Our research and inspection customers want a small, battery-powered, four-wheel skid-steer robot base that brings sensors and a computer into yards, halls and corridors.
We sell it ready to run, at a middle price.

1. Volume: about 200 a year. Later versions with other wheels and other kits will share the same body for several years.
2. Carry 10 kg of payload on the deck. The research kit, about 5 kg, mounts in the same place.
3. Reach 3 m/s on the level, climb 30 degrees with payload, and turn on the spot.
4. With the kit on, stay within 700 mm long, 650 mm wide and 600 mm high.
5. Weigh no more than 35 kg with the kit, so that two people can lift it.
6. Keep 100 mm clear under the body with payload, and all four wheels on the ground when one stands on a 20 mm cable cover.
7. Run for three hours on one charge at 24 V, at an average of 120 W including the kit. The user must be able to change the battery.
8. When stopped or cut off at full speed with payload, halt within 1.5 m. Left without power on a slope, it may creep, but never faster than 0.5 m/s.
9. IP22, from -10 to 40 °C.
10. Take the instruments that we supply:
   - a 3D lidar, 96 mm across, 1 kg, four M4 threads on a 76 mm circle, with a free view all round
   - a depth camera, 90 x 25 x 25 mm, 1/4-20 thread, looking forward
   - a computer, 164 x 102 x 78 mm
   - a screen, 260 x 176 x 13 mm, readable from behind
   - a router, a USB hub and small adapters
11. The kit must come off in minutes with hand tools and a single plug.
12. Accept commands by radio, and from the kit over CAN.

---

**What skidding asks of a wheel**

I budget 28 kg with the kit, but the parts as drawn add up to nearer 31 kg, so I size for that. With 10 kg on top it makes 41 kg, or about 101 N on each wheel.

Two cases set the drive. On 30 degrees the slope pulls with 41 x 9.81 x 0.5 = 201 N. On wheels of 80 mm radius that is 201 x 0.08 / 4 = 4.0 N m each, on average. Turning on the spot drags every tyre sideways. With a friction of 0.7, all of it counted sideways to be safe, a wheelbase of 451 and a track of 490, each wheel must push with 0.7 x 101 x 225.5 / 245 = 65 N, or 5.2 N m.

So the wheelbase matters. If I used the full 700 mm of length, it would grow to 540 and the turn would need 6.2 N m. I keep the robot shorter between its axles than it is wide.

**The motor goes into the wheel**

Motors in the body would need a belt or chain across each moving suspension joint, four times over, and each would have to be kept clean. A hub motor needs only a cable there.

The motor is a bought frameless outrunner, 81 across with a 14 mm stack, that takes 250 W and gives 1.35 N m up to 1,540 rpm. A 4.3 : 1 planetary stage turns this into 1.35 x 4.3 x 0.95 = 5.5 N m rated and 11 N m peak. At 3 m/s the wheel turns at 358 rpm and the motor at 1,540. A 150 W motor at the same speed would give 3.3 N m rated, short of both cases.

Direct drive is the real rival. It needs four times the active length, about 1.5 kg more motor per wheel, and saves about 0.4 kg of gears. Over four wheels that is more than 4 kg, which uses up the margin to 35 kg.

The carrier stands still on a hexagon of the axle and the ring gear turns the hub, so the ratio is simply 86 / 20. The sum of 106 teeth doesn't divide by three, so the planets stand 35, 36 and 35 tooth steps apart. Sun and planets are hobbed and hardened 42CrMo4; the ring is broached C45, pressed into the hub.

The hub runs on a 6002 bearing inboard and a 6000 outboard, 73.5 mm apart between centres. Shell, disc, cover and bead rings are turned from 6061: at 800 of each a year, turning needs no tooling beyond drill jigs. The rubber tyre is stretched 1.5 mm on the radius and clamped between bead rings, not bonded, so a worn one can be changed by taking off the outer ring.

**Four arms, two shafts**

Rigid wheels would leave one hanging on the cable cover. A single transverse arm would have to fit in the 98 mm between tub and wheel, and 35 mm of travel would tilt the wheel by about 20 degrees. Double wishbones cure that with twice the joints. I choose one leading or trailing arm per wheel, 145 mm long and 27 degrees below level, which keeps the wheel upright. It moves 12 degrees up and 3 down: 28 and 7 mm at the wheel.

Two small coil-over shocks stand side by side on each arm. Each spring has 2 mm wire and eight coils, for about 10 N/mm. They are squeezed 5 mm at rest, and the pair pushes with 100 N on a lever of 56 mm, which holds 43 N of body weight at the wheel. The wheel rate is 20 x (56 / 129)² = 3.8 N/mm, so the payload sinks the body by 6.5 mm. Polyurethane buffers help the springs from 4 degrees of bump.

The arms turn on a shaft that crosses the tub, one in front and one behind. For an upward knock of 1 kN at the tyre I count a lever of 140 mm, deep into the supporting block. That is 140 N m on an 18 mm journal, or 245 MPa. A side knock at the tyre's foot has a lever of 195 mm and gives 340 MPa, which heat-treated 42CrMo4, with a yield point of 750 MPa, stands too. The arms are milled from 6061, 30 mm thick round the bushes and 22 elsewhere. Four M4 screws and a clamp plate hold the axle by two flats 12 mm apart, so a whole wheel comes off without opening the motor.

**A folded tub**

The frame is one sheet of 5052, 2.28 mm thick, with four bends, closed by two bulkheads. Laser and brake suit 200 a year, where a casting would need a pattern or die. Milled blocks, 19 mm thick, bolt on outside and carry the shafts and the shocks' upper studs.

The battery, 126 x 165 x 90 mm, lies low between the shafts, under a strap and a hatch. Power and control boards stand on the side walls. The four motor drivers sit on the bulkheads, on thermal pads. At the motors' rated power each draws 10.5 A, 42 A together, so the control board limits the sum to 25 A. On 30 degrees that allows about 600 W x 0.8 / 201 N = 2.4 m/s.

With the power off, each driver shorts its motor's phases; together the four brake the robot with 660 N for each m/s. It needs no supply, only a charged capacitor. A spring-applied brake in each hub would hold the robot still, but would add a mechanism and weight to all four wheels.

Each motor cable, 6.4 mm across, leaves through the 8 mm bore of the axle, follows the arm to a clip near the pivot and loops into the tub through a grommet. There it bends little as the arm moves. The radio receiver sits outside the metal tub, behind a plastic panel.

Nose, tail, side panels and rail caps are moulded in ASA. For 200 a year alone I wouldn't buy moulds for shapes this size; the shared body of later versions justifies them. A guard of 6.35 mm steel takes knocks between the front wheels.

**A kit that slides off**

Two slotted rails on the deck, 230 mm apart, take M5 nuts anywhere along 350 mm. The kit is a rack of 1.5 and 1.9 mm sheet: computer below, two shelves of small units, lidar on top, camera in front and screen behind. The screen roofs the rear feet, so no screwdriver reaches them. Their keyholes drop over two catches and slide 13 mm forward; two M5 screws in front lock them.

**Order of assembly**

Wheels are built complete on the bench. The tub gets its nuts, boards, bulkheads and shafts, then blocks, arms and wheels. The motor plugs pass through bare holes before their grommets go in. Nose, tail, guard, deck, rails and side panels follow, then battery, hatch and kit.

**Check against the brief**

- Payload: met with its weight near the middle, where the springs keep a degree of travel before the buffers. The kit's feet fill the rails, so payload goes in the kit's place, and the 41 kg that I count is on the safe side.
- Speed: 3 m/s is the motor's top speed, with nothing in hand, so it isn't shown yet; to be tested, above all on a low battery. If it falls short there, the motor needs a faster winding.
- Slope: met on torque, 4.0 of 5.5 N m on average, and on dry grip, a friction of 0.58 of the 0.7 counted. Weight shifts to the lower wheels, which may need slightly more than 5.5 N m, so long climbs are to be tested for heat.
- Turning on the spot: met at 5.2 N m; grippier floors use the peak rating.
- Size: met, 611 x 580 x 527 mm of 700 x 650 x 600.
- Mass: met, at 28 kg budgeted or about 31 kg as drawn.
- Clearance: met, about 116 mm under the guard and 109 with payload, for the 100 asked. The arms beside the wheels hang lower, to about 61 mm.
- Cable cover: met by estimate. Each corner gives 5 mm, within the 7 mm of droop, but the shocks' rebound cushions already push back there; to be tested. Without the kit the body rises 5 x 9.81 / 4 / 3.8 = 3.2 mm, which leaves under 4 mm of droop. Even with none left, the raised wheel and the one diagonally opposite would give 10 mm and push with 31 + 10 x 3.8 = 69 N each. That is 7 N more than half of the body's 124 N, and the other two wheels weigh about 33 N each with their arms, so they stay down.
- Running time: 24 V x 15 Ah / 120 W = 3.0 h, with no reserve. The kit alone takes about 72 W. Cold and age bring it below three hours, so the pack must hold more than 15 Ah. To be tested.
- Battery change: met, through the hatch once the kit is off.
- Stopping: the tyres' grip gives 9 / (2 x 0.7 x 9.81) = 0.66 m on dry ground; met by estimate, to be tested. If a lost command link is noticed only after 0.5 s, that adds 1.5 m and misses the limit. So the receiver marks each frame that it missed, and the control board counts only the others. It stops the drives within 0.2 s of the last command received, by radio or CAN: 0.66 + 3 x 0.2 = 1.26 m. The limit then takes a friction of 9 / (2 x 9.81 x 0.9) = 0.51; if wet ground gives less, the 0.2 s must shrink. Short gaps in the radio link stop the robot too, so its range is to be tested.
- Creep: 70 / 660 = 0.1 m/s on 10 degrees and 0.3 on 30. After some minutes the capacitors run down, and the robot may reach about 0.4 m/s before the motors refill them. On 30 degrees it gains the next 0.1 m/s in 0.1 / 4.9 = 0.02 s, so the limit holds only if the refilled brake bites by then: to be worked out and tested. It has no holding brake, and needs one if that fails.
- IP22 and temperature: gasket, foam seal and grommets are there, but neither is proven; to be tested. The makers must say what drips the open rack's units bear, and the tub's heat at 40 °C must be calculated.
- Instruments: met; the lidar stands above everything else.
- Kit removal: met, two screws and one plug.
- Commands: met. The stop is by radio or the red mushroom button on the tail panel, which latches in the stop circuit. A flush button of 18 mm is easily missed in haste. The mushroom is 29 mm across and stands about 7 mm behind the screen's lower edge, open from above and behind, so a bystander can hit it with the kit on or off. The voltmeter lies in front of it. With the kit on, the screen hides it from straight above, so it is read at a slant from behind, over the mushroom. The button is also the main switch: twisted out, it turns the robot on, and the control board then keeps the drives stopped until a command of zero speed has come.
- Volume: met; the folded, turned and milled pieces suit 200 a year, and later versions share the covers' moulds.
- Price: not costed; parts and moulds must be priced before release.

design.py (build123d, millimetres) builds the pieces and their assembly, and ends with product, the parts list, where each made piece names the folder of its shop programs. Its other words: bodies: what moves as one, the first standing still; joins: how the copies of a body hold; joints: a tree, each at 0 in the pose drawn; stops: copies that meet at the end of a range; loops: pins that close a linkage; couples: gears, screws, belts and cables; rolls: how it runs on the floor; springs: their two ends; cables: drawn only; order: each copy with the way it comes from, and how far; show: about six seconds of the product at work; along: threaded on before the wire is fixed; bends: pressed aside as the other moves; carries: the load of its use; yearly: how many are made in a year; spec: the ratings, loads, sizes and flows of such a product; drives: what moves each axis; tools: tool points with their payload. Part 1 of 5:

FILE: design.py
"""Skid-steer robot base with its research rack. x to the robot's left, y to its rear, z up."""
from collections import Counter, defaultdict, namedtuple
from functools import cache, partial
from itertools import combinations
from math import acos, atan2, cos, degrees, dist, hypot, pi, radians, sin, tan

from build123d import *


SIDES = (1, -1)
X, Y, Z = Vector(1, 0, 0), Vector(0, 1, 0), Vector(0, 0, 1)
CLEAR = {3: 3.4, 4: 4.5, 5: 5.5}  # clearance holes by thread
PITCH = {3: 0.5, 4: 0.7, 5: 0.8}
CLINCH_HOLE = {3: 4.2, 4: 5.4, 5: 6.4}
SKIN_T, RACK_T, FRAME_T, BRACKET_T, PLATE_T = 1.52, 1.9, 2.28, 3.04, 6.35  # stock sheet
K_FACTOR = 0.38  # at an inside radius of one thickness
BEND_RADII = {BRACKET_T: (4, 0.43), PLATE_T: (10, 0.43)}  # inside radius and k of the thick gauges
EDGE_BREAK = 0.3  # of the blanks that are too large to tumble, and are brushed
WALL, DRAFT = 2.2, 0.0175  # of the moulded covers
SHUT_OFF = 0.06  # 3.5 degrees, where the halves of a mould shut on each other
INSIDE_R, SHOW_R = 1.1, 0.6  # of the mouldings' inside corners: half the wall where they are hidden; less on the show side
BOARD_T, BOARD_HOLE = 1.6, 3.2

# Running gear
WHEELBASE, TRACK, TYRE_D, TYRE_W = 451, 490, 160, 90
AXLE_Z = TYRE_D / 2
WHEEL_X = (TRACK - TYRE_W) / 2  # the wheel's inboard face; a wheel's own z runs outward from here
ARM_L, ARM_SLOPE, ARM_T = 145, 27, 22
DROOP, BUMP = 3, 12  # degrees of arm travel
PIVOT_Y = WHEELBASE / 2 - ARM_L * cos(radians(ARM_SLOPE))
PIVOT_Z = AXLE_Z + ARM_L * sin(radians(ARM_SLOPE))
JOURNAL_D, SHAFT_D, BUSH_D, BUSH_FLANGE_D, BUSH_FLANGE, BUSH_L = 18, 19.05, 20, 26, 1, 12
ARM_HUB_T, ARM_HUB_END = 30, 12
BLOCK_X, BLOCK_T = 120.5, 19  # outer face and thickness of a suspension block
ARM_IN, ARM_HUB_W, ARM_OUT, ARM_NOSE = BLOCK_X + BUSH_FLANGE, 28, 192, 18
# The coats take 0.35 of an arm's end play and the tub's bent width 0.15 either way; the shim is changed to leave 0.2 to 0.4
END_PLAY, SHIM_T, SHIM_D, EYE_PLAY = 0.7, 0.5, 25, 0.5
SHIM_X = ARM_IN + ARM_HUB_W + BUSH_FLANGE
CLIP_X = SHIM_X + SHIM_T + END_PLAY
# DIN 471 circlips by shaft: groove diameter and width, ring thickness and width, lug height and width, gap
CIRCLIPS = {10: (9.6, 1.1, 1, 1.8, 3.3, 3, 2.5), 15: (14.3, 1.1, 1, 2.2, 3.6, 3.4, 3.3), 18: (17, 1.3, 1.2, 2.4, 3.9, 3.8, 3.6)}
AXLE_END, AXLE_FLATS, AXLE_LIP = 168, 12, 3  # the lip at the end of the upper flat hooks behind the arm
CLAMP_SCREWS = [(x, ARM_L + u) for x in (173.5, 186.5) for u in (-11, 11)]  # tightened to 2 N m each, on seats that are masked from the coat
CLAMP_X, CLAMP_W, CLAMP_SEAT = (AXLE_END, ARM_OUT), 35, 0.5 - AXLE_FLATS / 2
PIN_D, PIN_L, PIN_THREAD_L = 6, 25, 9.5  # ISO 7379 shoulder screw through the shocks' feet
STUD_D, SHOCK_PITCH, LUG_T = 10, 15, 5  # the stud of the upper eyes and the lug between the feet
SHOCK_X = (BLOCK_X + SHOCK_PITCH / 2, BLOCK_X + 3 * SHOCK_PITCH / 2)
LUG_X, STUD_CLIP_X = sum(SHOCK_X) / 2, BLOCK_X + 2 * SHOCK_PITCH + EYE_PLAY
PIN_SEAT = LUG_X + PIN_L / 2
PHASE_D, HALL_D = 2.1, 2.2  # a phase lead of 1.5 mm2 in ETFE, and the bundle of six sensor wires
CABLE_D, P_CLIP_AT, P_CLIP_REACH, P_CLIP_T = 6.4, (141, 40), 10.5, 1.2  # the motor cable and its clip on the arm
SHOCK_TOP = (161, 157)  # y, z
SHOCK_FOOT = (ARM_L - 2, 4.5)  # along the arm and above its middle plane
# 10 N/mm each, with 2 mm and 21 N of preload left at full droop; the rated load takes 3 degrees of the travel
SPRING_D, SPRING_WIRE, SPRING_COILS, SPRING_FREE, SPRING_FITTED, SPRING_AT = 14.5, 2, 8, 43, 38, 38
# The buffer on each rod bears from 4 degrees on. At full bump it is squeezed by a quarter and swells to 9.7 in the spring's bore of 10.5,
# and the pair adds 350 N at the wheel
BUFFER_D, BUFFER_L = 8.5, 26
CUSHION_D, CUSHION_L, CUSHION_SQUEEZE = 7, 8, 2  # under each piston, for the last two degrees of droop
BLOCK_SCREWS = [(100, 172), (132, 155), (152, 176)]  # y, z
BLOCK_OUTLINE = [(80, 130), (122, 130), (171, 148), (171, 166), (158, 184), (92, 184), (80, 166)]

# Wheel, as (radius, z)
SEAT_R, LIP_R, RING_SEAT_R, SHELL_BORE = 56, 66, 47.5, 44.5
OUTER_SCREW_R, INNER_SCREW_R, RIM_SCREWS, INNER_PHASE = 51, 61.5, 10, 8
COVER_R, COVER_SCREW_R, COVER_SCREWS, COVER_PHASE, EAR_R = 45.5, 50, 6, 30, 4.5
CAP_R, CAP_SCREW_R, CAP_SCREWS, CAP_PHASE = 16, 22, 3, 158
SHELL_Z, LIP_Z, DISC_Z, DISC_BACK, FACE_Z = (6, 76), (9, 15), 79, 83, 86
TREAD_PITCHES, TREAD_DEPTH, SIPE_W, SHOULDER_R = 16, 0.8, 1.2, 18.5
TYRE_STRETCH, BEAD_SQUEEZE = 1.5, 1  # over the hub, on the radius, and by the outer bead ring; together they carry 40 N m
# Hub motor and its 4.3 : 1 planetary stage, which runs in grease
MODULE, SUN_TEETH, PLANET_TEETH, RING_TEETH, BACKLASH = 1, 20, 33, 86, 0.1
PLANET_R = MODULE * (SUN_TEETH + PLANET_TEETH) / 2
PLANET_ANGLES = [360 * steps / (SUN_TEETH + RING_TEETH) for steps in (0, 35, 71)]
PLANET_PLACES = [(PLANET_R * cos(radians(a)), PLANET_R * sin(radians(a))) for a in PLANET_ANGLES]
AXLE_D, ROTOR_SEAT_D, AXLE_TIP_D, AXLE_BORE = 15, 12, 10, 8
HEX_AF, HEX_GRIP = 10.32, 0.03  # the carrier's 13/32 hexagon and its interference: 68 MPa on the flats at peak torque
STATOR_R, STATOR_Z, STATOR_TEETH, END_TURNS, POLES = 37.5, (20.5, 34.5), 18, 3, 20
CAN_R, CAN_Z, WEB_Z, SUN_SEAT_R = (40.5, 43), 18.5, (38.5, 41), 8.5
GEAR_Z, CARRIER_Z, OUTER_BEARING_Z, INNER_BEARING_Z, SEAL_Z = (54, 65.5), 75, 77, 3, -5
HEX_END = OUTER_BEARING_Z - 0.2
ROTOR_BEARING, PLANET_BEARING, PLANET_SPACER = (ROTOR_SEAT_D, 21, 5), (PIN_D, 19, 6), 2  # bore, outside, width
# Mean interference on the radius of the turning outer rings: N7 in steel; in aluminium it lasts to 75 C, and the rings (C3) go in with retaining compound
GRIP, HUB_GRIP = 0.006, 0.011
SLEEVE_Z = WEB_Z[0] + 2 * ROTOR_BEARING[2]
LEAD_HOLE_D, LEAD_HOLE_Z = 7, 16.2
KEY_W, KEY_L, KEY_Z = 4, 10, 28  # of the stator, DIN 6885
KEY_SEAT, KEYWAY_TOP = AXLE_D / 2 - 0.6 * KEY_W, AXLE_D / 2 + 0.45 * KEY_W  # from the axis to the floors of the two keyways
HALL_R, HALL_ARC, HALL_GAP = (13, 41.5), 120, 4  # the board stands on two bosses of the stator, its sensors 0.9 from the magnets' ends
HALL_SCREWS = [(18 * cos(radians(a)), 18 * sin(radians(a))) for a in (-45, 45)]
HALL_Z = STATOR_Z[0] - HALL_GAP - BOARD_T
SUN_GRIP, RING_GRIP = 0.028, 0.045  # interference of sun and ring, on the radius; the ring's straight knurl drives the hub when it is warm
DISC_SEAT_R = RING_SEAT_R + 0.3

# Frame
TUB_X, TUB_Z, FLOOR_Y, TUB_Y, TUB_FLANGE_X = BLOCK_X - BLOCK_T, 127, 138, 166, 130
BULKHEAD_Y = 138
WALL_X = TUB_X - FRAME_T
FLOOR_Z = TUB_Z + FRAME_T
EAR_GAP = 0.3  # a side, for coats and bending tolerance, between the tub's wall, a bulkhead's ear and the guard's
EAR_X = WALL_X - EAR_GAP
COVER_SCREW_Y, COVER_SCREWS_Z = 156, {-1: (192, 214), 1: (192, 203)}  # of the nose and of the tail
GROMMET_YZ, GROMMET_HOLE, MOTOR_HOLE = (112, 198), 16.2, 20.2  # the plugs pass through the bare holes
BELLY_SCREWS = [(86, -20), (86, 78)]
GUARD_SCREWS = [(x, y) for x in (-88, 88) for y in (-128, -66)]
BATTERY, BATTERY_NOTCH, HANDLE_Y = (126, 165, 90), (48, 26, 34), 38  # its socket stands in the notch, under the hatch
BATTERY_SOCKET = (38, -70, BATTERY[2] - BATTERY_NOTCH[2])
RESISTOR, RESISTOR_Y, RESISTOR_SCREW_X, RESISTOR_EAR = (100, 28, 10), 119, 56, 2  # the tub's floor is its heat sink
CUT_OUT, CUT_OUT_AT = (20, 16, 8), (-38, -3)  # its thermal cut-out and thermistor, in one case on its back
STRAP_SCREWS = [(x, 0) for x in (-72, 72)]
PAD_T, PAD_SQUEEZE = 5, (0.8, 1.4)  # of the two pads under the battery, and of the one on top
BATTERY_Z = FLOOR_Z + PAD_T - PAD_SQUEEZE[0]
STANDOFF_L = 6
DRIVER, DRIVER_AT = (80, 56), (46, 185)
# Where the battery's strap comes down, parts on the side boards stay under 14 high, and leads keep to the walls
SIDE_BOARDS = {1: ((170, 66), (0, 186)), -1: ((130, 56), (0, 184))}  # size and middle (y, z) of the power board and of the control board
BOARD_EDGE = 4  # from a board's edges to its screws
# Where the plugs stand on each board
DRIVER_PLUGS = {"supply": (-27.5, 19.5), "motor": (0, 19.5), "hall": (-24.5, -23.5), "can in": (15.5, -23.5), "can out": (26, -23.5)}
POWER_PLUGS = {"battery": (72, 12), "charge": (70, -19.5), "button": (46, -27), "logic": (31, -27), "kit": (-31, -25), "resistor": (-73, -8.5),
               "cut-out": (57, -27), **{f"drive {k + 1}": (-57 + 9 * k, -8.5) for k in range(4)}}
MAIN_FUSE, WIRE_PITCH, WIRE_HOLE = (60, 12), 14, 4.4  # the battery's leads are soldered through the power board
CONTROL_PLUGS = {"supply": (-48, -21), "head lamps": (-48, 21), "tail lamps": (-36, 21), "front can": (26, -21), "rear can": (44, -21), "receiver": (8, -21),
                 "thermistor": (54, -4)}
LAMP_PLUGS, HALL_PLUG = {"in": (-15.5, -3.2), "out": (15.5, -3.2)}, (20.8, 0)
BULKHEAD_GROMMETS = [(x, 148) for x in (-24, 0, 24)]
RECEIVER, RECEIVER_AT, RECEIVER_GROMMET = (46, 22, 14), (40, 143.5), (-2, 143.5)  # outside the tub, behind the plastic side panel
VENTS = [(-24 - 9 * k, RECEIVER_AT[1]) for k in range(6)]  # for the bay's air and the buzzer's sound, behind the same panel

# Shell
DECK_Z, DECK_X, FLARE = 229.5, 154, 35
DECK_UNDER = DECK_Z - SKIN_T
COVER_TOP = DECK_UNDER - 0.4
BROW_Y, BROW_X, TAB_X, TAB_Y = -220, 94, 28, -211
DECK_OUTLINE = [(TAB_X + 0.5, TAB_Y), (TAB_X + 3, BROW_Y), (BROW_X, BROW_Y), (113, -255), (DECK_X, -259), (DECK_X, 249), (63, 260), (33, 135)]
APRON_X = 29  # the deck's flange that falls toward the tail panel
SEAL_X, SEAL_Y, SEAL_SQUEEZE = 40, (127, 141), 0.5  # foam under the apron's bend reliefs; it sheds their water behind the bulkhead
FLANK_OUTLINE = [(-259, DECK_Z), (249, DECK_Z), (238, 211.5), (-83, 175.7), (-186, 191), (-197, 195.5)]  # y, z
SKIRT_FOOT = [(176, -36, 125), (156, -134.5, 125)]
NOTCH_Z = 197
HATCH_OUTLINE = [(65, -169), (86, -146), (86, 134), (52, 134), (39, 93)]
HATCH_OPENING, HATCH_R = [(71, -139.5), (71, -36), (79, -26), (79, 125), (57, 125), (44.5, 86)], 4
HOOK_X, HOOK_W, HOOK_DROP, HOOK_REACH = 67.5, 14, 11, 7.5  # two hooks under the hatch's rear ends
GASKET_T, GASKET_W, HATCH_GAP = 1.4, 4, 1  # hooks and latch squeeze the gasket to the gap
HATCH_Z = DECK_Z + HATCH_GAP
LATCH_Y, LATCH, LATCH_HOLE, LATCH_TRAVEL = -122, (28, 46), (22, 34), 4
TAB_SCREW, SIDE_SCREW, INSERT_D, INSERT_L = (163, 209), (175, 185.5), 4, 4  # y, z
PANEL_X = 157
WEB_T, WEB_END, WASHER_T = 2.4, 148, 0.5  # the ribs by which nose and tail hang on the frame
# x, deck edge y, lip y and z, back wall y, floor z, sill y and z, chin y and z, rear edge y and z
NOSE_ROWS = [(66, BROW_Y - 0.5, -245, 214.5, -226, 202.5, -245, 197, -245, 178, -192, 150),
             (BROW_X, BROW_Y - 0.5, -245, 214.5, -226, 202.5, -245, 195, -240, 178, -190, 153),
             (113, -255.5, -259, 221, -230, 201, -248, 193, -236, 178, -187, 160),
             (137, -258, -262, 221, -239, 199, -253, 192, -233, 178, -187, 162)]
NOSE_STEPS, NOSE_VENTS, VENT_PITCH, NOSE_FINS = 4, 18, 6, (206.5, 211)
NOSE_KEEL = [(1, -244, 0.4), (22, -244, 0.4), (0.5, -200, 0.4), (1.6, -238, -1.8), (1.3, -220, -1.8)]  # one half, beside its slot: x, y, above the chin
BROW_PLATES = [(86, -229.5, 0.5, 0.5), (56, -232, 1.8, 1.3)]  # trim plate and vent bar: half width, rear edge y, proud of the brow and of the lip
# The horn and cheek at each end: corners of the outside, and in capitals those of the inside
CHEEK = dict(horn=(152, -259.5, COVER_TOP), tip=(153.6, -264, 224.3), edge=(156, -263, 219), jaw=(147, -254, 192), ear=(175.6, -198.5, 194.2),
             bulge=(178.2, -188, 189.3), toe=(155, -138.5, 126.5), crease=(154.5, -192, 157.2),
             arch=(152.3, -192, 157.6), HORN=(151.3, -260.3, 224), EDGE=(154.2, -258.4, 218.6), JAW=(146, -250.4, 193), EAR=(173.2, -198, 193.6),
             BULGE=(175.7, -187.5, 189.3), TOE=(152.7, -138.3, 127.3), ARCH=(152, -186, 157))
# x, wall y, tip y and z, front edge y and z
TAIL_ROWS = [(58, 228, 249, 186, 150, 143), (98, 228, 241, 188, 184, 160), (125, 228, 230, 191, 184, 166), (148.5, 195, 198, 192, 177, 171),
             (155, 195, 198, 192, 177, 171)]
NOTCH_X, NOTCH_FRONT, NOTCH_SLOT, TAIL_TOP = (36, 58), 142, (34.5, 30), 28.5
LAMP_BOARD, LAMP_SCREW_X, LAMP_GAP, LENS, LAMP_PITCH, LAMP_Z, TAIL_LAMP = (56, 14), 24, 5.7, (59, 10.5, 3), 61.5, 208.2, (92, 217.5)
# The tail panel's frame, which falls to the rear by the draft
PANEL_FRAME = Pos(0, TAIL_ROWS[0][1], NOTCH_Z) * Rot(-1, 0, 0) * Pos(0, -TAIL_ROWS[0][1], 0)
PANEL_OUTLINE, LEDGE_T = [(35.5, 143), (56.5, 227)], 3  # the ledge under it holds four inserts
PANEL_SCREWS = [(x * s, y) for x, y in ((40.5, 184), (47, 219)) for s in SIDES]
SOCKET_HOLE = 16.2  # GX16 sockets and a 16 mm button
KIT_SOCKET, CHARGE_SOCKET, BUTTON, DISPLAY, DISPLAY_HOLE = (-17, 182), (-19, 209), (15, 204), (11.5, 163), (34, 16)  # places
PLUG_OUTLET = (0, -13, 25)
# Guard: a shallow vee that climbs forward; its outline is given in plan
GUARD_Z0, GUARD_CLIMB, GUARD_VEE = -66.5, 0.78, 0.15
GUARD_OUTLINE = [(0, -241), (0, -287), (42, -283), (86, -289), (136, -278), (143, -268), (108, -255), (68, -229)]
GUARD_WINDOWS = [[(-5, -249.5), (42, -242), (20, -272), (-5, -274.5)], [(38, -270), (58, -241), (100, -266), (74, -276)]]
# The bracket's cheeks splay from the guard to two ears, which the front blocks' upper screws pull against the bulkhead
GUARD_EAR_X = EAR_X - FRAME_T - EAR_GAP
GUARD_CHEEK, GUARD_BEND_Y, GUARD_EAR_Z = [(73, -236), (GUARD_EAR_X, -168)], (-222, -176), (140, 185)

# Rails
RAIL_X, RAIL_W, RAIL_H, RAIL_L = 115, 38, 15.5, 350
RAIL_TOP = DECK_Z + RAIL_H
SLOT_W, SLOT_LIP, SLOT_ROOM, SLOT_DEPTH = 6.2, 2.2, 11.4, 8.8  # slot 6 profile, for M5 sliding nuts
RAIL_SCREWS = (-150, -50, 50, 150)
CAP_L, CAP_SCREW_AT, CAP_SEAT = 27, 8, 2.5

# Rack
RACK_X, RACK_Z, RACK_Y, FOOT_X, FOOT_Y, FOOT_IN = 97, 322.5, (-106, 133), 136, (-167, 169), 102
LEDGE = (52, -204)
# The screen roofs the feet's rear ends, so these slide forward under two catches that stay on the rails; two screws in front hold the kit
FOOT_SCREW_Y, CATCH_Y, KIT_SLIDE, TRAY_SCREWS_Y = -152, 159.5, 13, (-95, -30)
CATCH_NECK, CATCH_HEAD, CATCH_GAP, CATCH_H = 10, 15, RACK_T + 0.15, 4.2
POST_X, POST_Y, POST_W, POST_H, POST_TAB = 96, (-98.5, 93.5), 16, 46, 17
POST_SCREW_X, POST_STAGGER = POST_X - 11.5, 3.5  # each tab has two holes: one for a screw, one for the driver of the next
MID_Z = RACK_Z + POST_H
TOP_Z = MID_Z + RACK_T + POST_H
SHELF_Y = (POST_Y[0] - POST_W / 2, POST_Y[1] + POST_W / 2)
LOUVRE_OUTLINE = [(-97, 314), (-34, 316), (-32, 307), (-81, 256), (-141, 256), (-143, 264)]  # y, z
LOUVRE_OPENING = [(-94, 308), (-47, 309), (-46, 305), (-86, 262), (-134, 262), (-135, 265)]
LOUVRE_RIB = [(-52, 313), (-38, 313.5), (-36.5, 307.5), (-82, 259), (-88, 259)]  # round its rear end
LOUVRE_T, SLATS, SLAT_W, SLAT_STEP = 3.5, 15, 2.2, (3.5, 4.1)
SLAT = [(-60, 13), (-16, 4.5), (-7, 3), (4, -2), (16, -4.5), (60, -13)]  # a wave, on the rack's side
TRAY_X, TRAY_Z, TRAY_Y, WING_X = 88, 236, (-104, -6), 123
SCREEN, SCREEN_TILT, SCREEN_FOOT = (260, 176, 13), 19.5, (170.5, 248)
SCREEN_TAB_X, SCREEN_TAB_AT, STAY_SCREW_AT, SCREEN_BACK = 55, 163, 72, (184, 134, 8)
PLINTH, PLINTH_Y, PLINTH_HOLE = (100, 123, 9.5), -5.5, 22
LIDAR_D, LIDAR_Y, LIDAR_BANDS, LIDAR_SCREW_R = 96, 7, (21.5, 66, 11.5), 38
LIDAR_SCREWS = [(LIDAR_SCREW_R * cos(radians(a)), LIDAR_Y + LIDAR_SCREW_R * sin(radians(a))) for a in range(45, 360, 90)]
# Bought units on the shelves: middle (x, y), size, and the distance between their two screws along y
UNITS = {"Computer": ((0, -54), (164, 102, 78), 70), "USB hub": ((64.5, -3), (35, 170, 25), 120),
         "CAN adapter": ((-3, -57), (93, 62, 23), 40), "Router": ((-3, 35), (93, 96, 36), 60),
         "Inertial sensor": ((14, -140), (22, 20, 9), 12), "Lidar interface": ((-7, -56), (84, 71, 31), 50),
         "Converter 12 V": ((41, 53), (74, 62, 32), 40), "Converter 19 V": ((-41, 53), (74, 62, 32), 40)}
CAMERA, CAMERA_Y = (90, 25, 25), -190


def lean(z):
    """How far out the flank stands at a height."""
    return DECK_X + (DECK_Z - z) * tan(radians(FLARE))


def on_flank(y, z, out=0):
    return Vector(lean(z), y, z) + Vector(cos(radians(FLARE)), 0, sin(radians(FLARE))) * out


def on_rack(y, z, side=1):
    """A point on the rack's sloping side."""
    return Vector(side * (RACK_X + (FOOT_X - RACK_X) * (RACK_Z - z) / (RACK_Z - RAIL_TOP)), y, z)


def on_guard(x, y):
    return Vector(x, y, GUARD_Z0 - GUARD_CLIMB * y + GUARD_VEE * abs(x))


def on_arm(u, w, lift=0):
    """(y, z) of a point of the rear arm, raised by lift degrees."""
    a = radians(ARM_SLOPE - lift)
    return PIVOT_Y + u * cos(a) + w * sin(a), PIVOT_Z - u * sin(a) + w * cos(a)


SHOCK_L = dist(SHOCK_TOP, on_arm(*SHOCK_FOOT))
SHOCK_IN = SHOCK_L - dist(SHOCK_TOP, on_arm(*SHOCK_FOOT, BUMP))
SHOCK_OUT = dist(SHOCK_TOP, on_arm(*SHOCK_FOOT, -DROOP)) - SHOCK_L


def shock_swing(lift):
    """Degrees that a shock turns about its upper eye as its arm is raised."""
    rest, raised = (atan2(z - SHOCK_TOP[1], y - SHOCK_TOP[0]) for y, z in (on_arm(*SHOCK_FOOT), on_arm(*SHOCK_FOOT, lift)))
    return degrees(raised - rest)


# ---------------------------------------------------------------- Sketch and sheet-metal features

def polygon(points, radius=0):
    face = Face(Wire.make_polygon([Vector(*p) for p in points]))
    face = face if face.normal_at().Z > -0.5 else -face
    return face.fillet_2d(radius, face.vertices()) if radius else face


def both_sides(half):
    """A whole outline from its +x half."""
    return [*half, *[(-p[0], *p[1:]) for p in reversed(half)]]


def mirrored(point, side):
    return Vector(side * point.X, point.Y, point.Z)


def facing(point, way, across=None):
    return Plane(Vector(point), x_dir=across, z_dir=way).location


def circle_of(radius, count, start=0):
    return [(radius * cos(radians(start + 360 * k / count)), radius * sin(radians(start + 360 * k / count))) for k in range(count)]


def corners_of(size):
    """The screw places of a board: its corners, and the middle of a long one."""
    return [(sx * (size[0] / 2 - BOARD_EDGE), sy * (size[1] / 2 - BOARD_EDGE)) for sx in (*SIDES, *[0] * (size[0] > 150)) for sy in SIDES]


def chamfered(points):
    """A profile of (radius, z) corners; a third number chamfers that corner."""
    out = []
    for before, (r, z, *size), after in zip([points[-1], *points], points, [*points[1:], points[0]]):
        for other in (before, after) if size else ():
            part = size[0] / dist((r, z), other[:2])
            out.append((r + (other[0] - r) * part, z + (other[1] - z) * part))
        if not size:
            out.append((r, z))
    return out


def section(points):
    """The half section of a turned piece, to be revolved about z."""
    return Plane.XZ * polygon(chamfered(points))


def prism(points, plane, start, end, radius=0):
    return Solid.extrude(plane.offset(start) * polygon(points, radius), plane.z_dir * (end - start))


def rod(d, start, end):
    start, end = Vector(start), Vector(end)
    return Solid.make_cylinder(d / 2, (end - start).length, Plane(start, z_dir=end - start))


def brick(xs, ys, zs):
    return Solid.make_box(*(abs(b - a) for a, b in (xs, ys, zs)), Plane((min(xs), min(ys), min(zs))))


def sewn(triangles):
    solid = Solid(Shell([Face(Wire.make_polygon(t)) for t in triangles])).fix()
    return solid.clean()


def hull(points):
    """The faceted lump that the points span."""
    points = [Vector(p) for p in points]
    box = Solid.make_box(900, 900, 900, Plane((-450, -450, -300)))
    seen = []
    for a, b, c in combinations(points, 3):
        normal = (b - a).cross(c - a)
        if normal.length < 1e-6:
            continue
        heights = [(p - a).dot(normal.normalized()) for p in points]
        if min(heights) > -1e-6 or max(heights) < 1e-6:
            normal = normal.normalized() * (1 if min(heights) > -1e-6 else -1)
            if all((normal - n).length > 1e-6 for n in seen):
                seen.append(normal)
                box = box.split(Plane(a, z_dir=normal), keep=Keep.TOP)
    return box


def fans(points, facets):
    """Triangles from named corners; each facet is a fan of names."""
    return [[Vector(points[name]) for name in (f[0], b, c)] for f in map(str.split, facets) for b, c in zip(f[1:], f[2:])]


def strip(left, right):
    """Triangles between two chains of corners; every crease falls outward."""
    return [t for a, b, c, d in zip(left, left[1:], right[1:], right) for t in (([a, b, c], [a, c, d]) if a.Z > b.Z else ([a, b, d], [b, c, d]))]


def thickened(triangles, inward):
    """The wall behind a faceted face."""
    edges = [(t[k], t[(k + 1) % 3]) for t in triangles for k in range(3)]
    uses = Counter(frozenset(map(tuple, edge)) for edge in edges)
    rim = [[a, b, b + inward, a + inward] for a, b in edges if uses[frozenset(map(tuple, (a, b)))] == 1]
    return sewn([*triangles, *([p + inward for p in t] for t in triangles), *rim])


def with_mirror(triangles):
    return [*triangles, *([mirrored(p, -1) for p in t] for t in triangles)]


def across(chains):
    """The facets of a symmetric cover, from the chains of corners of its +x half."""
    middle = [[a, b, mirrored(b, -1), mirrored(a, -1)] for a, b in zip(chains[0], chains[0][1:])]
    return [t for a, b, c, d in middle for t in ([a, b, c], [a, c, d])] + with_mirror([t for left, right in zip(chains, chains[1:]) for t in strip(left, right)])


class Panel:
    """One flat face of a sheet-metal piece. Points are given in the piece's own coordinates; the metal lies above the plane."""

    def __init__(self, plane, outline, corner, flat=Location()):
        self.plane, self.flat, self.corner = plane, flat, corner
        self.outline = self.local(outline)
        self.cuts, self.hinges = [], []

    def local(self, points):
        return [tuple(self.plane.to_local_coords(Vector(p)))[:2] for p in points]

    def holes(self, d, points):
        self.cuts += [Pos(*p) * Face(Wire.make_circle(d / 2)) for p in self.local(points)]

    def window(self, points, radius=1):
        self.cuts.append(polygon(self.local(points), radius))

    def slot(self, start, end, width):
        a, b = map(Vector, self.local([start, end]))
        along = (b - a).normalized() * width / 2
        across = Z.cross(along)
        self.cuts.append(Face(Wire([Edge.make_line(a - across, b - across), Edge.make_three_point_arc(b - across, b + along, b + across),
                                    Edge.make_line(b + across, a + across), Edge.make_three_point_arc(a + across, a - along, a - across)])))

    @cache
    def face(self):
        face = polygon(self.outline)
        free = [v for v in face.vertices() if all((Vector(v) - p).length > 0.05 for p in self.hinges)]
        if self.corner and free:
            face = face.fillet_2d(self.corner, free)
        return max((face.cut(*self.cuts) if self.cuts else face).faces(), key=lambda f: f.area)


class Sheet:
    """A base panel and its flanges, all bent at one inside radius."""

    def __init__(self, t, plane, outline, corner=0):
        self.t, self.base = t, Panel(plane, outline, corner)
        self.radius, self.k = BEND_RADII.get(t, (t, K_FACTOR))
        self.panels, self.bends = [self.base], []

    def flange(self, parent, outline, corner=0, relief=False):
        """The first two points lie on the parent's edge; the third sets the angle."""
        t, (a, b) = self.t, map(Vector, parent.local(outline[:2]))
        if Z.cross(b - a).dot(polygon(parent.outline).center() - a) > 0:
            a, b = b, a
        hinge, width = Plane(a, x_dir=b - a, z_dir=Z).location, (b - a).length
        tip = Plane(parent.plane.location * hinge).to_local_coords(Vector(outline[2]))
        angle = atan2(tip.Z, tip.Y)
        setback = (self.radius + t * (angle > 0)) * tan(abs(angle) / 2)
        allowance = abs(angle) * (self.radius + self.k * t)
        child = Panel(Plane(parent.plane.location * hinge * Rot(degrees(angle), 0, 0)), outline, corner, parent.flat * hinge * Pos(0, allowance - 2 * setback))
        past, deep = (1.2 * t, setback + t) if relief else (12, setback)
        edge = [(-past, 0.5), (-past, -deep), (0, -deep), (0, -setback), (width, -setback), (width, -deep), (width + past, -deep), (width + past, 0.5)]
        parent.cuts.append(hinge * polygon(edge if relief else [edge[k] for k in (0, 1, 6, 7)]))
        child.cuts.append(polygon([(-60, -5), (width + 60, -5), (width + 60, setback), (-60, setback)]))
        parent.hinges += [a, b]
        child.hinges += [Vector(0, 0), Vector(width, 0)]
        self.panels.append(child)
        self.bends.append(dict(parent=parent, child=child, hinge=hinge, angle=degrees(angle), setback=setback, allowance=allowance))
        return child

    @staticmethod
    def spans(bend):
        """The stretches of a bend line on which both panels have metal."""
        def along(face, y):
            return [sorted(v.X for v in e.vertices()) for e in face.edges() if len(e.vertices()) == 2 and all(abs(p.Y - y) < 1e-4 for p in (e @ 0, e @ 0.5, e @ 1))]
        ours, theirs = along(bend["hinge"].inverse() * bend["parent"].face(), -bend["setback"]), along(bend["child"].face(), bend["setback"])
        return sorted((max(a, c), min(b, d)) for a, b in ours for c, d in theirs if min(b, d) - max(a, c) > 1)

    def folded(self, brushed=False):
        """Brushing breaks the edges of outline and windows on both faces."""
        t, knuckles = self.t, []
        for bend in self.bends:
            y, up = -bend["setback"], bend["angle"] > 0
            for x0, x1 in self.spans(bend):
                edge = Face(Wire.make_polygon([(x0, y, 0), (x1, y, 0), (x1, y, t), (x0, y, t)]))
                knuckle = Solid.revolve(edge, abs(bend["angle"]), Axis((0, y, self.radius + t if up else -self.radius), X if up else -X))
                knuckles.append(bend["parent"].plane.location * bend["hinge"] * knuckle)

        def plate(panel):
            solid = Solid.extrude(panel.plane * panel.face(), panel.plane.z_dir * t)
            if not brushed:
                return solid
            rims = [edge for face in solid.faces().filter_by(panel.plane) for edge in face.edges() if not edge.is_closed]
            return solid.chamfer(EDGE_BREAK, None, [edge for edge in rims if not any(knuckle.is_inside(edge @ 0.5) for knuckle in knuckles)])
        base, *flanges = map(plate, self.panels)
        return base.fuse(*flanges, *knuckles, tol=1e-4).clean() if self.bends else base


def flat_sheet(t, z, outline, corner=0):
    return Sheet(t, Plane.XY.offset(z), [(x, y, z) for x, y in outline], corner)


def oblong(x, y, width, length):
    return [(x - width / 2, y - length / 2), (x + width / 2, y - length / 2), (x + width / 2, y + length / 2), (x - width / 2, y + length / 2)]


def flank_angle(teeth, radius, thin):
    """Half the angle that an involute tooth of 20 degrees covers at a radius."""
    pitch_r = MODULE * teeth / 2
    pressure = acos(min(1, pitch_r * cos(radians(20)) / radius))
    return (pi * MODULE / 2 - thin) / (2 * pitch_r) + tan(radians(20)) - radians(20) - tan(pressure) + pressure


def spur_outline(teeth):
    pitch_r = MODULE * teeth / 2
    root, tip = pitch_r - 1.25 * MODULE, pitch_r + MODULE
    start = max(root + 0.3, pitch_r * cos(radians(20)))
    radii, edges = (start, (start + tip) / 2, tip), []

    def at(k, side, r):
        a = 2 * pi * k / teeth + side * flank_angle(teeth, r, BACKLASH)
        return r * cos(a), r * sin(a)
    for k in range(teeth):
        edges += [Edge.make_line(at(k, -1, root), at(k, -1, start)), Edge.make_three_point_arc(*(at(k, -1, r) for r in radii)),
                  Edge.make_line(at(k, -1, tip), at(k, 1, tip)),
                  Edge.make_three_point_arc(*(at(k, 1, r) for r in radii[::-1])), Edge.make_line(at(k, 1, start), at(k, 1, root)),
                  Edge.make_line(at(k, 1, root), at(k + 1, -1, root))]
    return Face(Wire(edges))


def ring_teeth():
    """The toothed hole of the ring gear."""
    pitch_r = MODULE * RING_TEETH / 2
    radii = (pitch_r - 0.8 * MODULE, pitch_r, pitch_r + 1.25 * MODULE)
    places = [(r, 2 * pi * k / RING_TEETH + side * flank_angle(RING_TEETH, r, -BACKLASH)) for k in range(RING_TEETH) for side in (-1, 1) for r in radii[::-side]]
    return [(r * cos(a), r * sin(a)) for r, a in places]


# ---------------------------------------------------------------- Inside fillets of the mouldings

def inside_corners(solid, least=50):
    """The straight edges in which two faces meet at a hollow turn of so many degrees, each with its left face and its right."""
    by_edge, corners = defaultdict(list), {}
    for face in solid.faces():
        for edge in face.edges().filter_by(GeomType.LINE):
            by_edge[edge].append(face)
    for edge, faces in by_edge.items():
        left, right = (face.normal_at(edge @ 0.5) for face in (faces[0], faces[-1]))
        if left.get_angle(right) > least and faces[0].is_inside(edge @ 0.5 + (right - left * right.dot(left)).normalized() * 0.01):
            corners[edge] = faces if left.cross(right).dot(edge % 0) > 0 else faces[::-1]
    return corners


class Corner(namedtuple("Corner", "start end left right radius")):
    """An inside corner that is to be rounded; left and right are the normals of its walls."""

    def reversed(self):
        return Corner(self.end, self.start, self.right, self.left, self.radius)

    def along(self):
        return (self.end - self.start).normalized()

    def out(self):
        return (self.left + self.right).normalized()


def wall_corners(solid, pull):
    """The corners between walls, each with the radius that its narrower face has room for. Low steps and trim stay crisp."""
    corners = []
    for edge, faces in inside_corners(solid).items():
        middle, (left, right) = edge @ 0.5, (face.normal_at(edge @ 0.5) for face in faces)
        shows = (left + right).dot(pull) > 0
        width = min(max((Vector(v) - middle).cross(edge % 0).length for v in face.vertices()) for face in faces)
        backed = all(solid.is_inside(middle + (m - n * m.dot(n)).normalized() * 2 - n * 0.4) for n, m in ((left, right), (right, left)))
        if backed and left.dot(pull) * right.dot(pull) > -1e-6 and edge.length > (5 if width < 3 else 2.5) and width > (WALL if shows else 1):
            room = 0.45 * width / tan(radians(left.get_angle(right) / 2))
            corners.append(Corner(edge @ 0, edge @ 1, left, right, min(room, SHOW_R if shows else INSIDE_R)))
    return corners


def corner_runs(corners):
    """Corners that follow each other, in rows; a row ends where it branches or doubles back. Short ones are left out."""
    left, runs = list(corners), []
    while left:
        run = [left.pop()]
        for _ in range(2):
            while len(met := [c for c in corners if run[-1].end in c[:2] and run[-1].start not in c[:2]]) == 1 and met[0] in left:
                after = met[0] if met[0].start == run[-1].end else met[0].reversed()
                if after.along().get_angle(run[-1].along()) > 115:
                    break
                left.remove(met[0])
                run.append(after)
            run = [corner.reversed() for corner in reversed(run)]
        runs.append(run)
    return [run for run in runs if sum((c.end - c.start).length for c in run) > 8]


def fillet_section(solid, at, corners, part=1):
    """A fillet's outline in the plane that halves the turn from one corner to the next. Its lips lie in the walls; it shrinks where a facet runs out."""
    mitre, radius, arcs = sum((c.along() for c in corners), Vector()), part * min(c.radius for c in corners), []
    for c in corners:
        centre = (c.left + c.right) * radius / (1 + c.left.dot(c.right))
        points = [centre - c.left * radius, centre - c.out() * radius, centre - c.right * radius, c.out() * -0.7 * part]
        arcs.append([at + p - c.along() * p.dot(mitre) / c.along().dot(mitre) for p in points])
    first, middle, last, back = (sum(points, Vector()) / len(points) for points in zip(*arcs))

    def sunk(lip, walls):
        inward = -sum(walls, Vector()).normalized()
        lip += inward * max((at - lip).dot(wall) / inward.dot(wall) for wall in walls)
        return lip + inward * next((depth for depth in (0.04, 0.08) if solid.is_inside(lip + inward * (depth - 0.02))), 0.12)
    first, last = sunk(first, [c.left for c in corners]), sunk(last, [c.right for c in corners])
    if part > 0.3 and not (solid.is_inside(first) and solid.is_inside(last)):
        return fillet_section(solid, at, corners, part * 0.7)
    return [Edge.make_three_point_arc(first, middle, last), Edge.make_line(last, back), Edge.make_line(back, first)]


def ruled(sections):
    """A loft in which each edge of a section runs straight to its like in the next."""
    sides = [Face.make_surface_from_curves(a, b) for before, after in zip(sections, sections[1:]) for a, b in zip(before, after)]
    return Solid(Shell([Face(Wire(sections[0])), *sides, Face(Wire(sections[-1]))])).fix()


def inside_fillets(solid, corners, pull):
    """The fillets of a faceted moulding, lofted from facet to facet. They run out at both ends; where that would be an undercut, gently or into the next wall."""
    def run_out(c, end, way):
        onward, length = c.along() * -way, (c.end - c.start).length
        deep = c.out().dot(pull) * (c.out() + onward / 2).dot(pull) < 0
        if deep and solid.is_inside(end + onward * 1.2 + c.out() * 0.5):
            return [fillet_section(solid, end + onward * 1.2, [c])]
        tip, full = (end - onward * back for back in (min(1, length / 9), length / 3 if deep else min(3, length / 3)))
        return [fillet_section(solid, tip - c.out() * 0.3, [c], 1 / 5), fillet_section(solid, full, [c])][::way]
    return [ruled([*run_out(run[0], run[0].start, 1), *(fillet_section(solid, pair[0].end, pair) for pair in zip(run, run[1:])),
                   *run_out(run[-1], run[-1].end, -1)]) for run in corner_runs(corners)]


def filleted(shell, ribs, pull):
    """A moulding's shell with its ribs, rounded in the shell's creases and along the ribs' roots."""
    whole = shell.fuse(*ribs).clean()
    roots = [c for c in wall_corners(whole, pull) if any(rib.is_inside((c.start + c.end) / 2) for rib in ribs)]
    return whole.fuse(*inside_fillets(shell, wall_corners(shell, pull), pull), *inside_fillets(whole, roots, pull))


# ---------------------------------------------------------------- Wheel

HUB_SHELL = [(SHELL_BORE, SHELL_Z[0], 0.5), (58, SHELL_Z[0], 0.4), (58, LIP_Z[0]), (LIP_R, LIP_Z[0], 0.4), (LIP_R, LIP_Z[1], 0.4), (SEAT_R, LIP_Z[1]),
             (SEAT_R, SHELL_Z[1], 0.5),
             (DISC_SEAT_R, SHELL_Z[1], 0.5), (DISC_SEAT_R, GEAR_Z[1] + 0.5), (RING_SEAT_R, GEAR_Z[1] - 0.5), (RING_SEAT_R, GEAR_Z[0]), (SHELL_BORE, GEAR_Z[0], 0.3)]
HUB_DISC = [(CAP_R, DISC_BACK, 0.3), (35, DISC_BACK), (44.5, SHELL_Z[1]), (44.5, GEAR_Z[1] + 0.7), (DISC_SEAT_R - 0.02, GEAR_Z[1] + 0.7, 0.5),
            (DISC_SEAT_R - 0.02, SHELL_Z[1]),
            (SEAT_R, SHELL_Z[1], 0.3), (SEAT_R, DISC_Z, 0.3), (45.5, DISC_Z), (36, FACE_Z), (CAP_R, FACE_Z, 0.3)]
BEARING_CAP = [(0, TYRE_W - 2.5), (10.5, TYRE_W - 2.5), (10.5, OUTER_BEARING_Z + 8), (13 - HUB_GRIP, OUTER_BEARING_Z + 8), (13 - HUB_GRIP, OUTER_BEARING_Z, 0.5),
               (27, OUTER_BEARING_Z, 0.4), (27, DISC_BACK, 0.4),
               (CAP_R - 0.02, DISC_BACK), (CAP_R - 0.02, TYRE_W, 0.5), (0, TYRE_W)]
COVER_Z = SHELL_Z[0] - 3
MOTOR_COVER = [(13, SEAL_Z, 0.6), (17.5, SEAL_Z, 1), (17.5, 0), (20, 1), (COVER_R - 2, 1), (COVER_R, COVER_Z), (COVER_SCREW_R + EAR_R + 0.5, COVER_Z),
               (COVER_SCREW_R + EAR_R + 0.5, SHELL_Z[0]),
               (SHELL_BORE - 0.04, SHELL_Z[0]), (SHELL_BORE - 0.04, 9, 0.5), (20, 9), (20, INNER_BEARING_Z + 9, 0.4), (16 - HUB_GRIP, INNER_BEARING_Z + 9, 0.5),
               (16 - HUB_GRIP, INNER_BEARING_Z), (13, INNER_BEARING_Z)]

OUTER_RING = [(47.8, DISC_Z, 0.3), (58.5, DISC_Z, 0.4), (58.5, 87.5, 1), (55.5, 87.5), (54.3, DISC_Z + 3), (47.8, DISC_Z + 3, 0.3)]
INNER_RING = [(58.1, LIP_Z[0] - 3, 0.3), (64.8, LIP_Z[0] - 3), (65.6, 2), (68.5, 2, 1), (68.5, LIP_Z[0], 0.4), (58.1, LIP_Z[0], 0.4)]
AXLE_Z0, STATOR_CLIP_Z, BORE_END = AXLE_END - WHEEL_X, STATOR_Z[1] + 0.1, LEAD_HOLE_Z + LEAD_HOLE_D / 2 - 0.7
AXLE = [(AXLE_BORE / 2, AXLE_Z0, 0.5), (AXLE_D / 2, AXLE_Z0, 0.5), (AXLE_D / 2, INNER_BEARING_Z + 9), (9.5, INNER_BEARING_Z + 9, 0.3), (9.5, STATOR_Z[0], 0.3),
        (AXLE_D / 2, STATOR_Z[0]), (AXLE_D / 2, WEB_Z[0], 0.5), (ROTOR_SEAT_D / 2, WEB_Z[0]), (ROTOR_SEAT_D / 2, HEX_END, 0.5), (AXLE_TIP_D / 2, HEX_END),
        (AXLE_TIP_D / 2, OUTER_BEARING_Z + 8, 0.5), (0, OUTER_BEARING_Z + 8), (0, BORE_END + AXLE_BORE * 0.3), (AXLE_BORE / 2, BORE_END)]
FLAT_STARTS = {1: AXLE_Z0, -1: AXLE_Z0 + AXLE_LIP - 0.3}  # of the flat on the clamp's side, and of that on the arm's
ROTOR_CUP = [(CAN_R[0], CAN_Z, 0.5), (CAN_R[1], CAN_Z, 0.3), (CAN_R[1], WEB_Z[1], 1), (14, WEB_Z[1]), (14, GEAR_Z[0], 0.5), (SUN_SEAT_R, GEAR_Z[0], 0.5),
             (SUN_SEAT_R, SLEEVE_Z), (ROTOR_BEARING[1] / 2 - GRIP, SLEEVE_Z), (ROTOR_BEARING[1] / 2 - GRIP, WEB_Z[0], 0.5), (CAN_R[0], WEB_Z[0])]
SUN_TIP, PLANET_TIP, SLEEVE_R = MODULE * (SUN_TEETH / 2 + 1), MODULE * (PLANET_TEETH / 2 + 1), 6.6
SUN_BLANK = [(SLEEVE_R + 0.15, SLEEVE_Z + 0.5, 0.3), (SUN_SEAT_R + SUN_GRIP, SLEEVE_Z + 0.5, 0.4), (SUN_SEAT_R + SUN_GRIP, GEAR_Z[0]), (SUN_TIP, GEAR_Z[0]),
             (SUN_TIP, GEAR_Z[1] - 0.3), (SLEEVE_R + 0.15, GEAR_Z[1] - 0.3, 0.3)]
# Sun and planets are hardened: their flanks carry 330 MPa at the rated torque, 470 at the peak
# A planet is steel like its bearing, so its fit holds when the hub is hot; its shoulder lies between the bearing and the carrier
PLANET_W, PLANET_GAP, PLANET_SEAT_R, PLANET_HOLE_R = 9, 0.3, PLANET_BEARING[1] / 2 - GRIP, 7.5
PLANET_FLOOR = PLANET_W + PLANET_GAP - PLANET_SPACER
PLANET_BLANK = [(PLANET_SEAT_R, 0, 0.5), (PLANET_TIP, 0), (PLANET_TIP, PLANET_W), (PLANET_HOLE_R, PLANET_W), (PLANET_HOLE_R, PLANET_FLOOR), (PLANET_SEAT_R, PLANET_FLOOR)]
RING_BLANK = [(42, GEAR_Z[0]), (RING_SEAT_R + RING_GRIP, GEAR_Z[0], 0.6), (RING_SEAT_R + RING_GRIP, GEAR_Z[1] + 0.5, 0.3), (42, GEAR_Z[1] + 0.5)]
CARRIER = [(5.1, GEAR_Z[1], 0.3), (33, GEAR_Z[1], 0.5), (33, CARRIER_Z, 0.5), (7.4, CARRIER_Z), (7.4, HEX_END), (5.1, HEX_END, 0.3)]
SLEEVE = [(ROTOR_SEAT_D / 2 + 0.025, SLEEVE_Z), (SLEEVE_R, SLEEVE_Z), (SLEEVE_R, GEAR_Z[1] - 0.1), (ROTOR_SEAT_D / 2 + 0.025, GEAR_Z[1] - 0.1)]
RIM_TAP_DEPTH, COVER_TAP_DEPTH, HALL_TAP_DEPTH = 8, 9, 6


def key_outline():
    with BuildSketch(Plane.YZ.offset(KEY_SEAT)) as outline:
        with Locations((0, KEY_Z)):
            SlotOverall(KEY_L, KEY_W, rotation=90)
    return outline.sketch


def hexagon(across_flats):
    return polygon(circle_of(across_flats / 2 / cos(radians(30)), 6))


def tapped(d, mouth, way, depth):
    """A blind tapped hole with the tapping drill's run-out."""
    core, deep = (d - PITCH[d]) / 2, depth + 3 * PITCH[d]
    return facing(mouth, way) * Solid.revolve(section([(0, 0), (d / 2, 0), (d / 2, depth), (core, depth), (core, deep), (0, deep + 0.6 * core)]), 360, Axis.Z)


def clip_groove(d, z):
    """The circlip's groove that begins at z on a shaft along z."""
    groove_d, width = CIRCLIPS[d][:2]
    return section([(groove_d / 2, z), (d, z), (d, z + width), (groove_d / 2, z + width)])


def tyre_section(inset=0):
    """The outer form: the tread between two round shoulders."""
    with BuildSketch(Plane.XZ) as form:
        with Locations((SEAT_R - TYRE_STRETCH, 1 + inset)):
            Rectangle(TYRE_D / 2 - inset - SEAT_R + TYRE_STRETCH, TYRE_W - 2.5 - 2 * inset, align=Align.MIN)
        fillet(form.vertices().group_by(Axis.X)[-1], SHOULDER_R - inset)
    return form.sketch


# One pitch of the tread, as (round the tyre, across it); the sipes are shallow so that they strip from the mould
SIPE_END = 50  # degrees round the shoulder
HALF_SIPES = [[(-12, 3), (-9, 16), (-6, 26), (-2, 30)], [(3.5, 3), (6.5, 16), (9, 26)], [(1, 34), (7, 36), (13, 35)]]
SIPES = [*HALF_SIPES, *([(-s, TYRE_W - 0.5 - z) for s, z in line] for line in HALF_SIPES), [(-14, 42), (-6, 42), (-1, 48), (8, 48), (14, 43)]]
RIB_GROOVES, RIB_GROOVE_R = (22, 67.5), 78
INNER_BEAD_R, LIP_BEAD_R, OUTER_BEAD_R = (r - TYRE_STRETCH for r in (INNER_RING[3][0], LIP_R, OUTER_RING[1][0]))
BEADS = [[(50, 0), (69.3, 0), (69.3, 2.75), (INNER_BEAD_R, 5), (INNER_BEAD_R, LIP_Z[0]), (LIP_BEAD_R, LIP_Z[0]), (LIP_BEAD_R, LIP_Z[1]), (50, LIP_Z[1])],
         [(50, DISC_Z + BEAD_SQUEEZE), (OUTER_BEAD_R, DISC_Z + BEAD_SQUEEZE), (OUTER_BEAD_R, TYRE_W), (50, TYRE_W)]]


def stroke(points, width):
    """The outline of a groove along a line of points."""
    points = [Vector(p) for p in points]
    ways = [(b - a).normalized() for a, b in zip(points, points[1:])]
    normals = [Z.cross(a + b).normalized() * (width / (a + b).length) for a, b in zip([ways[0], *ways], [*ways, ways[-1]])]
    return [*(p + n for p, n in zip(points, normals)), *(p - n for p, n in zip(points[::-1], normals[::-1]))]


def make_tyre():
    centre, slope = Vector(TYRE_D / 2 - SHOULDER_R, 1 + SHOULDER_R), Vector(cos(radians(SIPE_END)), -sin(radians(SIPE_END)))
    wall = [tuple(p)[:2] for p in (centre, centre + slope * 25, (centre.X, -1))]
    uncut = tyre_section(TREAD_DEPTH).face() + section(wall) + section([(r, TYRE_W - 0.5 - z) for r, z in wall])
    core = Solid.revolve(uncut.face(), 360, Axis.Z)
    sipes = [prism(stroke(line, SIPE_W), Plane.YZ, 66, TYRE_D / 2 + 1).cut(core).solids().sort_by(SortBy.VOLUME)[-1] for line in SIPES]
    carcass = tyre_section().face().cut(*map(section, BEADS), *(section(oblong(RIB_GROOVE_R + 3, z, 6, SIPE_W)) for z in RIB_GROOVES))
    with BuildPart() as tyre:
        revolve(carcass.face(), Axis.Z)
        add([sipe.transformed(rotate=(0, 0, 360 * (k + 0.5) / TREAD_PITCHES)) for k in range(TREAD_PITCHES) for sipe in sipes], clean=False, mode=Mode.SUBTRACT)
    return tyre.part


def make_hub_shell():
    with BuildPart() as shell:
        revolve(section(HUB_SHELL), Axis.Z)
        add([tapped(3, (x, y, SHELL_Z[1]), -Z, RIM_TAP_DEPTH) for x, y in circle_of(OUTER_SCREW_R, RIM_SCREWS)], mode=Mode.SUBTRACT)
        add([tapped(3, (x, y, SHELL_Z[0]), Z, COVER_TAP_DEPTH) for x, y in circle_of(COVER_SCREW_R, COVER_SCREWS, COVER_PHASE)], mode=Mode.SUBTRACT)
        with PolarLocations(INNER_SCREW_R, RIM_SCREWS, INNER_PHASE):
            Hole(3 / 2)
    return shell.part


def make_hub_disc():
    with BuildPart() as disc:
        revolve(section(HUB_DISC), Axis.Z)
        with PolarLocations(OUTER_SCREW_R, RIM_SCREWS):
            Hole(CLEAR[3] / 2, 2 * TYRE_W)
        with PolarLocations(CAP_SCREW_R, CAP_SCREWS, CAP_PHASE):
            Hole(CLEAR[4] / 2, 2 * TYRE_W)
    return disc.part


def make_bearing_cap():
    with BuildPart() as cap:
        revolve(section(BEARING_CAP), Axis.Z)
        with PolarLocations(CAP_SCREW_R, CAP_SCREWS, CAP_PHASE):
            Hole(4 / 2, 2 * TYRE_W)
    return cap.part


def cover_outline():
    with BuildSketch() as outline:
        Circle(COVER_R + 0.5)
        with PolarLocations(COVER_SCREW_R - 4, COVER_SCREWS, COVER_PHASE):
            SlotCenterToCenter(8, 2 * EAR_R)
        fillet([v for v in outline.vertices() if abs(hypot(v.X, v.Y) - COVER_R - 0.5) < 0.01 and abs(v.Y) > 0.01], 3.5)
    return outline.sketch


def make_motor_cover():
    with BuildPart() as cover:
        revolve(section(MOTOR_COVER), Axis.Z)
        extrude(cover_outline(), 20, both=True, mode=Mode.INTERSECT)
        with PolarLocations(COVER_SCREW_R, COVER_SCREWS, COVER_PHASE):
            Hole(CLEAR[3] / 2)
    return cover.part


def bead_ring(profile, screw_r):
    with BuildPart() as ring:
        revolve(section(profile), Axis.Z)
        with PolarLocations(screw_r, RIM_SCREWS):
            Hole(CLEAR[3] / 2, 2 * TYRE_W)
    return ring.part


def make_outer_bead_ring():
    return bead_ring(OUTER_RING, OUTER_SCREW_R)


def make_inner_bead_ring():
    return bead_ring(INNER_RING, INNER_SCREW_R)


def make_axle():
    with BuildPart() as axle:
        revolve(section(AXLE), Axis.Z)
        revolve(clip_groove(AXLE_D, STATOR_CLIP_Z), Axis.Z, mode=Mode.SUBTRACT)
        for side, start in FLAT_STARTS.items():  # flats for the clamp
            add(brick((side * AXLE_FLATS / 2, side * AXLE_D), (-AXLE_D, AXLE_D), (start, ARM_OUT - WHEEL_X)), mode=Mode.SUBTRACT)
        extrude(key_outline(), AXLE_D, mode=Mode.SUBTRACT)
        extrude(Pos(Z=GEAR_Z[1]) * (hexagon(AXLE_D) - hexagon(HEX_AF + HEX_GRIP)), HEX_END - GEAR_Z[1], dir=Z, mode=Mode.SUBTRACT)
        add(rod(LEAD_HOLE_D, (0, 0, LEAD_HOLE_Z), (-AXLE_D, 0, LEAD_HOLE_Z)), mode=Mode.SUBTRACT)  # way out for the leads
    return axle.part


def make_rotor_cup():
    with BuildPart() as cup:
        revolve(section(ROTOR_CUP), Axis.Z)
    return cup.part


def make_sun_gear():
    with BuildPart() as sun:
        extrude(Pos(Z=GEAR_Z[0]) * spur_outline(SUN_TEETH), SUN_BLANK[-1][1] - GEAR_Z[0], dir=Z)
        revolve(section([(0, SUN_BLANK[0][1]), *SUN_BLANK[1:3], (0, GEAR_Z[0])]), Axis.Z)
        Hole(SUN_BLANK[0][0], 2 * TYRE_W)
        chamfer(sun.edges().filter_by(GeomType.CIRCLE).filter_by(lambda e: abs(e.radius - SUN_BLANK[0][0]) < 0.01), 0.3)
    return sun.part


def make_planet_gear():
    with BuildPart() as planet:
        extrude(spur_outline(PLANET_TEETH), PLANET_W, dir=Z)
        with Locations(Rot(180, 0, 0)):
            CounterBoreHole(PLANET_HOLE_R, PLANET_SEAT_R, PLANET_FLOOR)
        chamfer(planet.edges().filter_by(GeomType.CIRCLE).filter_by(lambda e: e.is_closed).sort_by(Axis.Z)[0], PLANET_BLANK[0][2])
    return planet.part


def make_ring_gear():
    with BuildPart() as ring:
        revolve(section(RING_BLANK), Axis.Z)
        extrude(polygon(ring_teeth()), TYRE_W, mode=Mode.SUBTRACT)
    return ring.part


def make_planet_carrier():
    with BuildPart() as carrier:
        revolve(section(CARRIER), Axis.Z)
        with Locations(PLANET_PLACES):
            Hole(5 / 2, 2 * TYRE_W)
        extrude(hexagon(HEX_AF), TYRE_W, dir=Z, mode=Mode.SUBTRACT)
    return carrier.part


def make_spacer_sleeve():
    with BuildPart() as sleeve:
        revolve(section(SLEEVE), Axis.Z)
    return sleeve.part


TOOTH_W, YOKE_R, COIL_R = 4.6, 23, (25, 34.5)


def make_stator_core():
    with BuildPart() as core:
        with BuildSketch(Plane.XY.offset(STATOR_Z[0])):
            Circle(STATOR_R)
            Circle(STATOR_R - 2, mode=Mode.SUBTRACT)
            with PolarLocations(STATOR_R - 1, STATOR_TEETH, 180 / STATOR_TEETH):
                Rectangle(4, 2, mode=Mode.SUBTRACT)  # slot openings
            with PolarLocations(sum(COIL_R) / 2 - 0.5, STATOR_TEETH):
                Rectangle(15, TOOTH_W)  # teeth
            Circle(YOKE_R)
            Circle(AXLE_D / 2, mode=Mode.SUBTRACT)
            Rectangle(KEYWAY_TOP, KEY_W, align=(Align.MIN, Align.CENTER), mode=Mode.SUBTRACT)
            with PolarLocations(14.5, 4, 0):
                Circle(3.5, mode=Mode.SUBTRACT)
        extrude(amount=STATOR_Z[1] - STATOR_Z[0])
        with Locations([(*p, STATOR_Z[0] - HALL_GAP) for p in HALL_SCREWS]):  # tapped bosses for the Hall board
            Cylinder(3.2, HALL_GAP, align=(Align.CENTER, Align.CENTER, Align.MIN))
            Cylinder(3 / 2, HALL_TAP_DEPTH, align=(Align.CENTER, Align.CENTER, Align.MIN), mode=Mode.SUBTRACT)
    return core.part


def make_stator_winding():
    length = STATOR_Z[1] - STATOR_Z[0]
    with BuildPart() as coil:
        with BuildSketch(Plane.YZ.offset(COIL_R[0])):
            with Locations((0, sum(STATOR_Z) / 2)):
                RectangleRounded(8.4, length + 2 * END_TURNS, 3)
                Rectangle(TOOTH_W, length, mode=Mode.SUBTRACT)
        extrude(amount=COIL_R[1] - COIL_R[0])
    with BuildPart() as winding:
        with PolarLocations(0, STATOR_TEETH):
            add(coil.part)
        revolve(section(oblong(sum(COIL_R) / 2, STATOR_Z[0] - END_TURNS / 2, 6, 1.2)), Axis.Z)  # the laced phase leads
    return winding.part


def make_magnet_ring():
    with BuildPart() as ring:
        with BuildSketch(Plane.XY.offset(CAN_Z)):
            Circle(CAN_R[0] - 0.04)
            Circle(STATOR_R + 0.5, mode=Mode.SUBTRACT)
            with PolarLocations(STATOR_R + 0.5, POLES):
                Rectangle(3.6, 1.2, mode=Mode.SUBTRACT)
        extrude(amount=sum(STATOR_Z) - 2 * CAN_Z)
    return ring.part


def make_hall_board():
    with BuildPart() as board:
        revolve(Rot(0, 0, -HALL_ARC / 2) * section([(HALL_R[0], 0), (HALL_R[1], 0), (HALL_R[1], BOARD_T), (HALL_R[0], BOARD_T)]), Axis.Z, HALL_ARC)
        with Locations(HALL_SCREWS):
            Hole(BOARD_HOLE / 2)
    return board.part


def make_shaft_seal():
    with BuildPart() as seal:
        revolve(section([(8.5, 0), (13, 0), (13, 7, 0.5), (11.8, 7), (11.8, 1.5), (9.6, 1.5), (9.6, 6), (8.2, 6), (AXLE_D / 2, 5), (8.5, 3)]), Axis.Z)
    return seal.part


# ---------------------------------------------------------------- Suspension
# An arm's own frame: x as the robot's, y from the pivot toward the wheel, z square to its top face.

ARM_HUB_OUT = ARM_IN + ARM_HUB_W
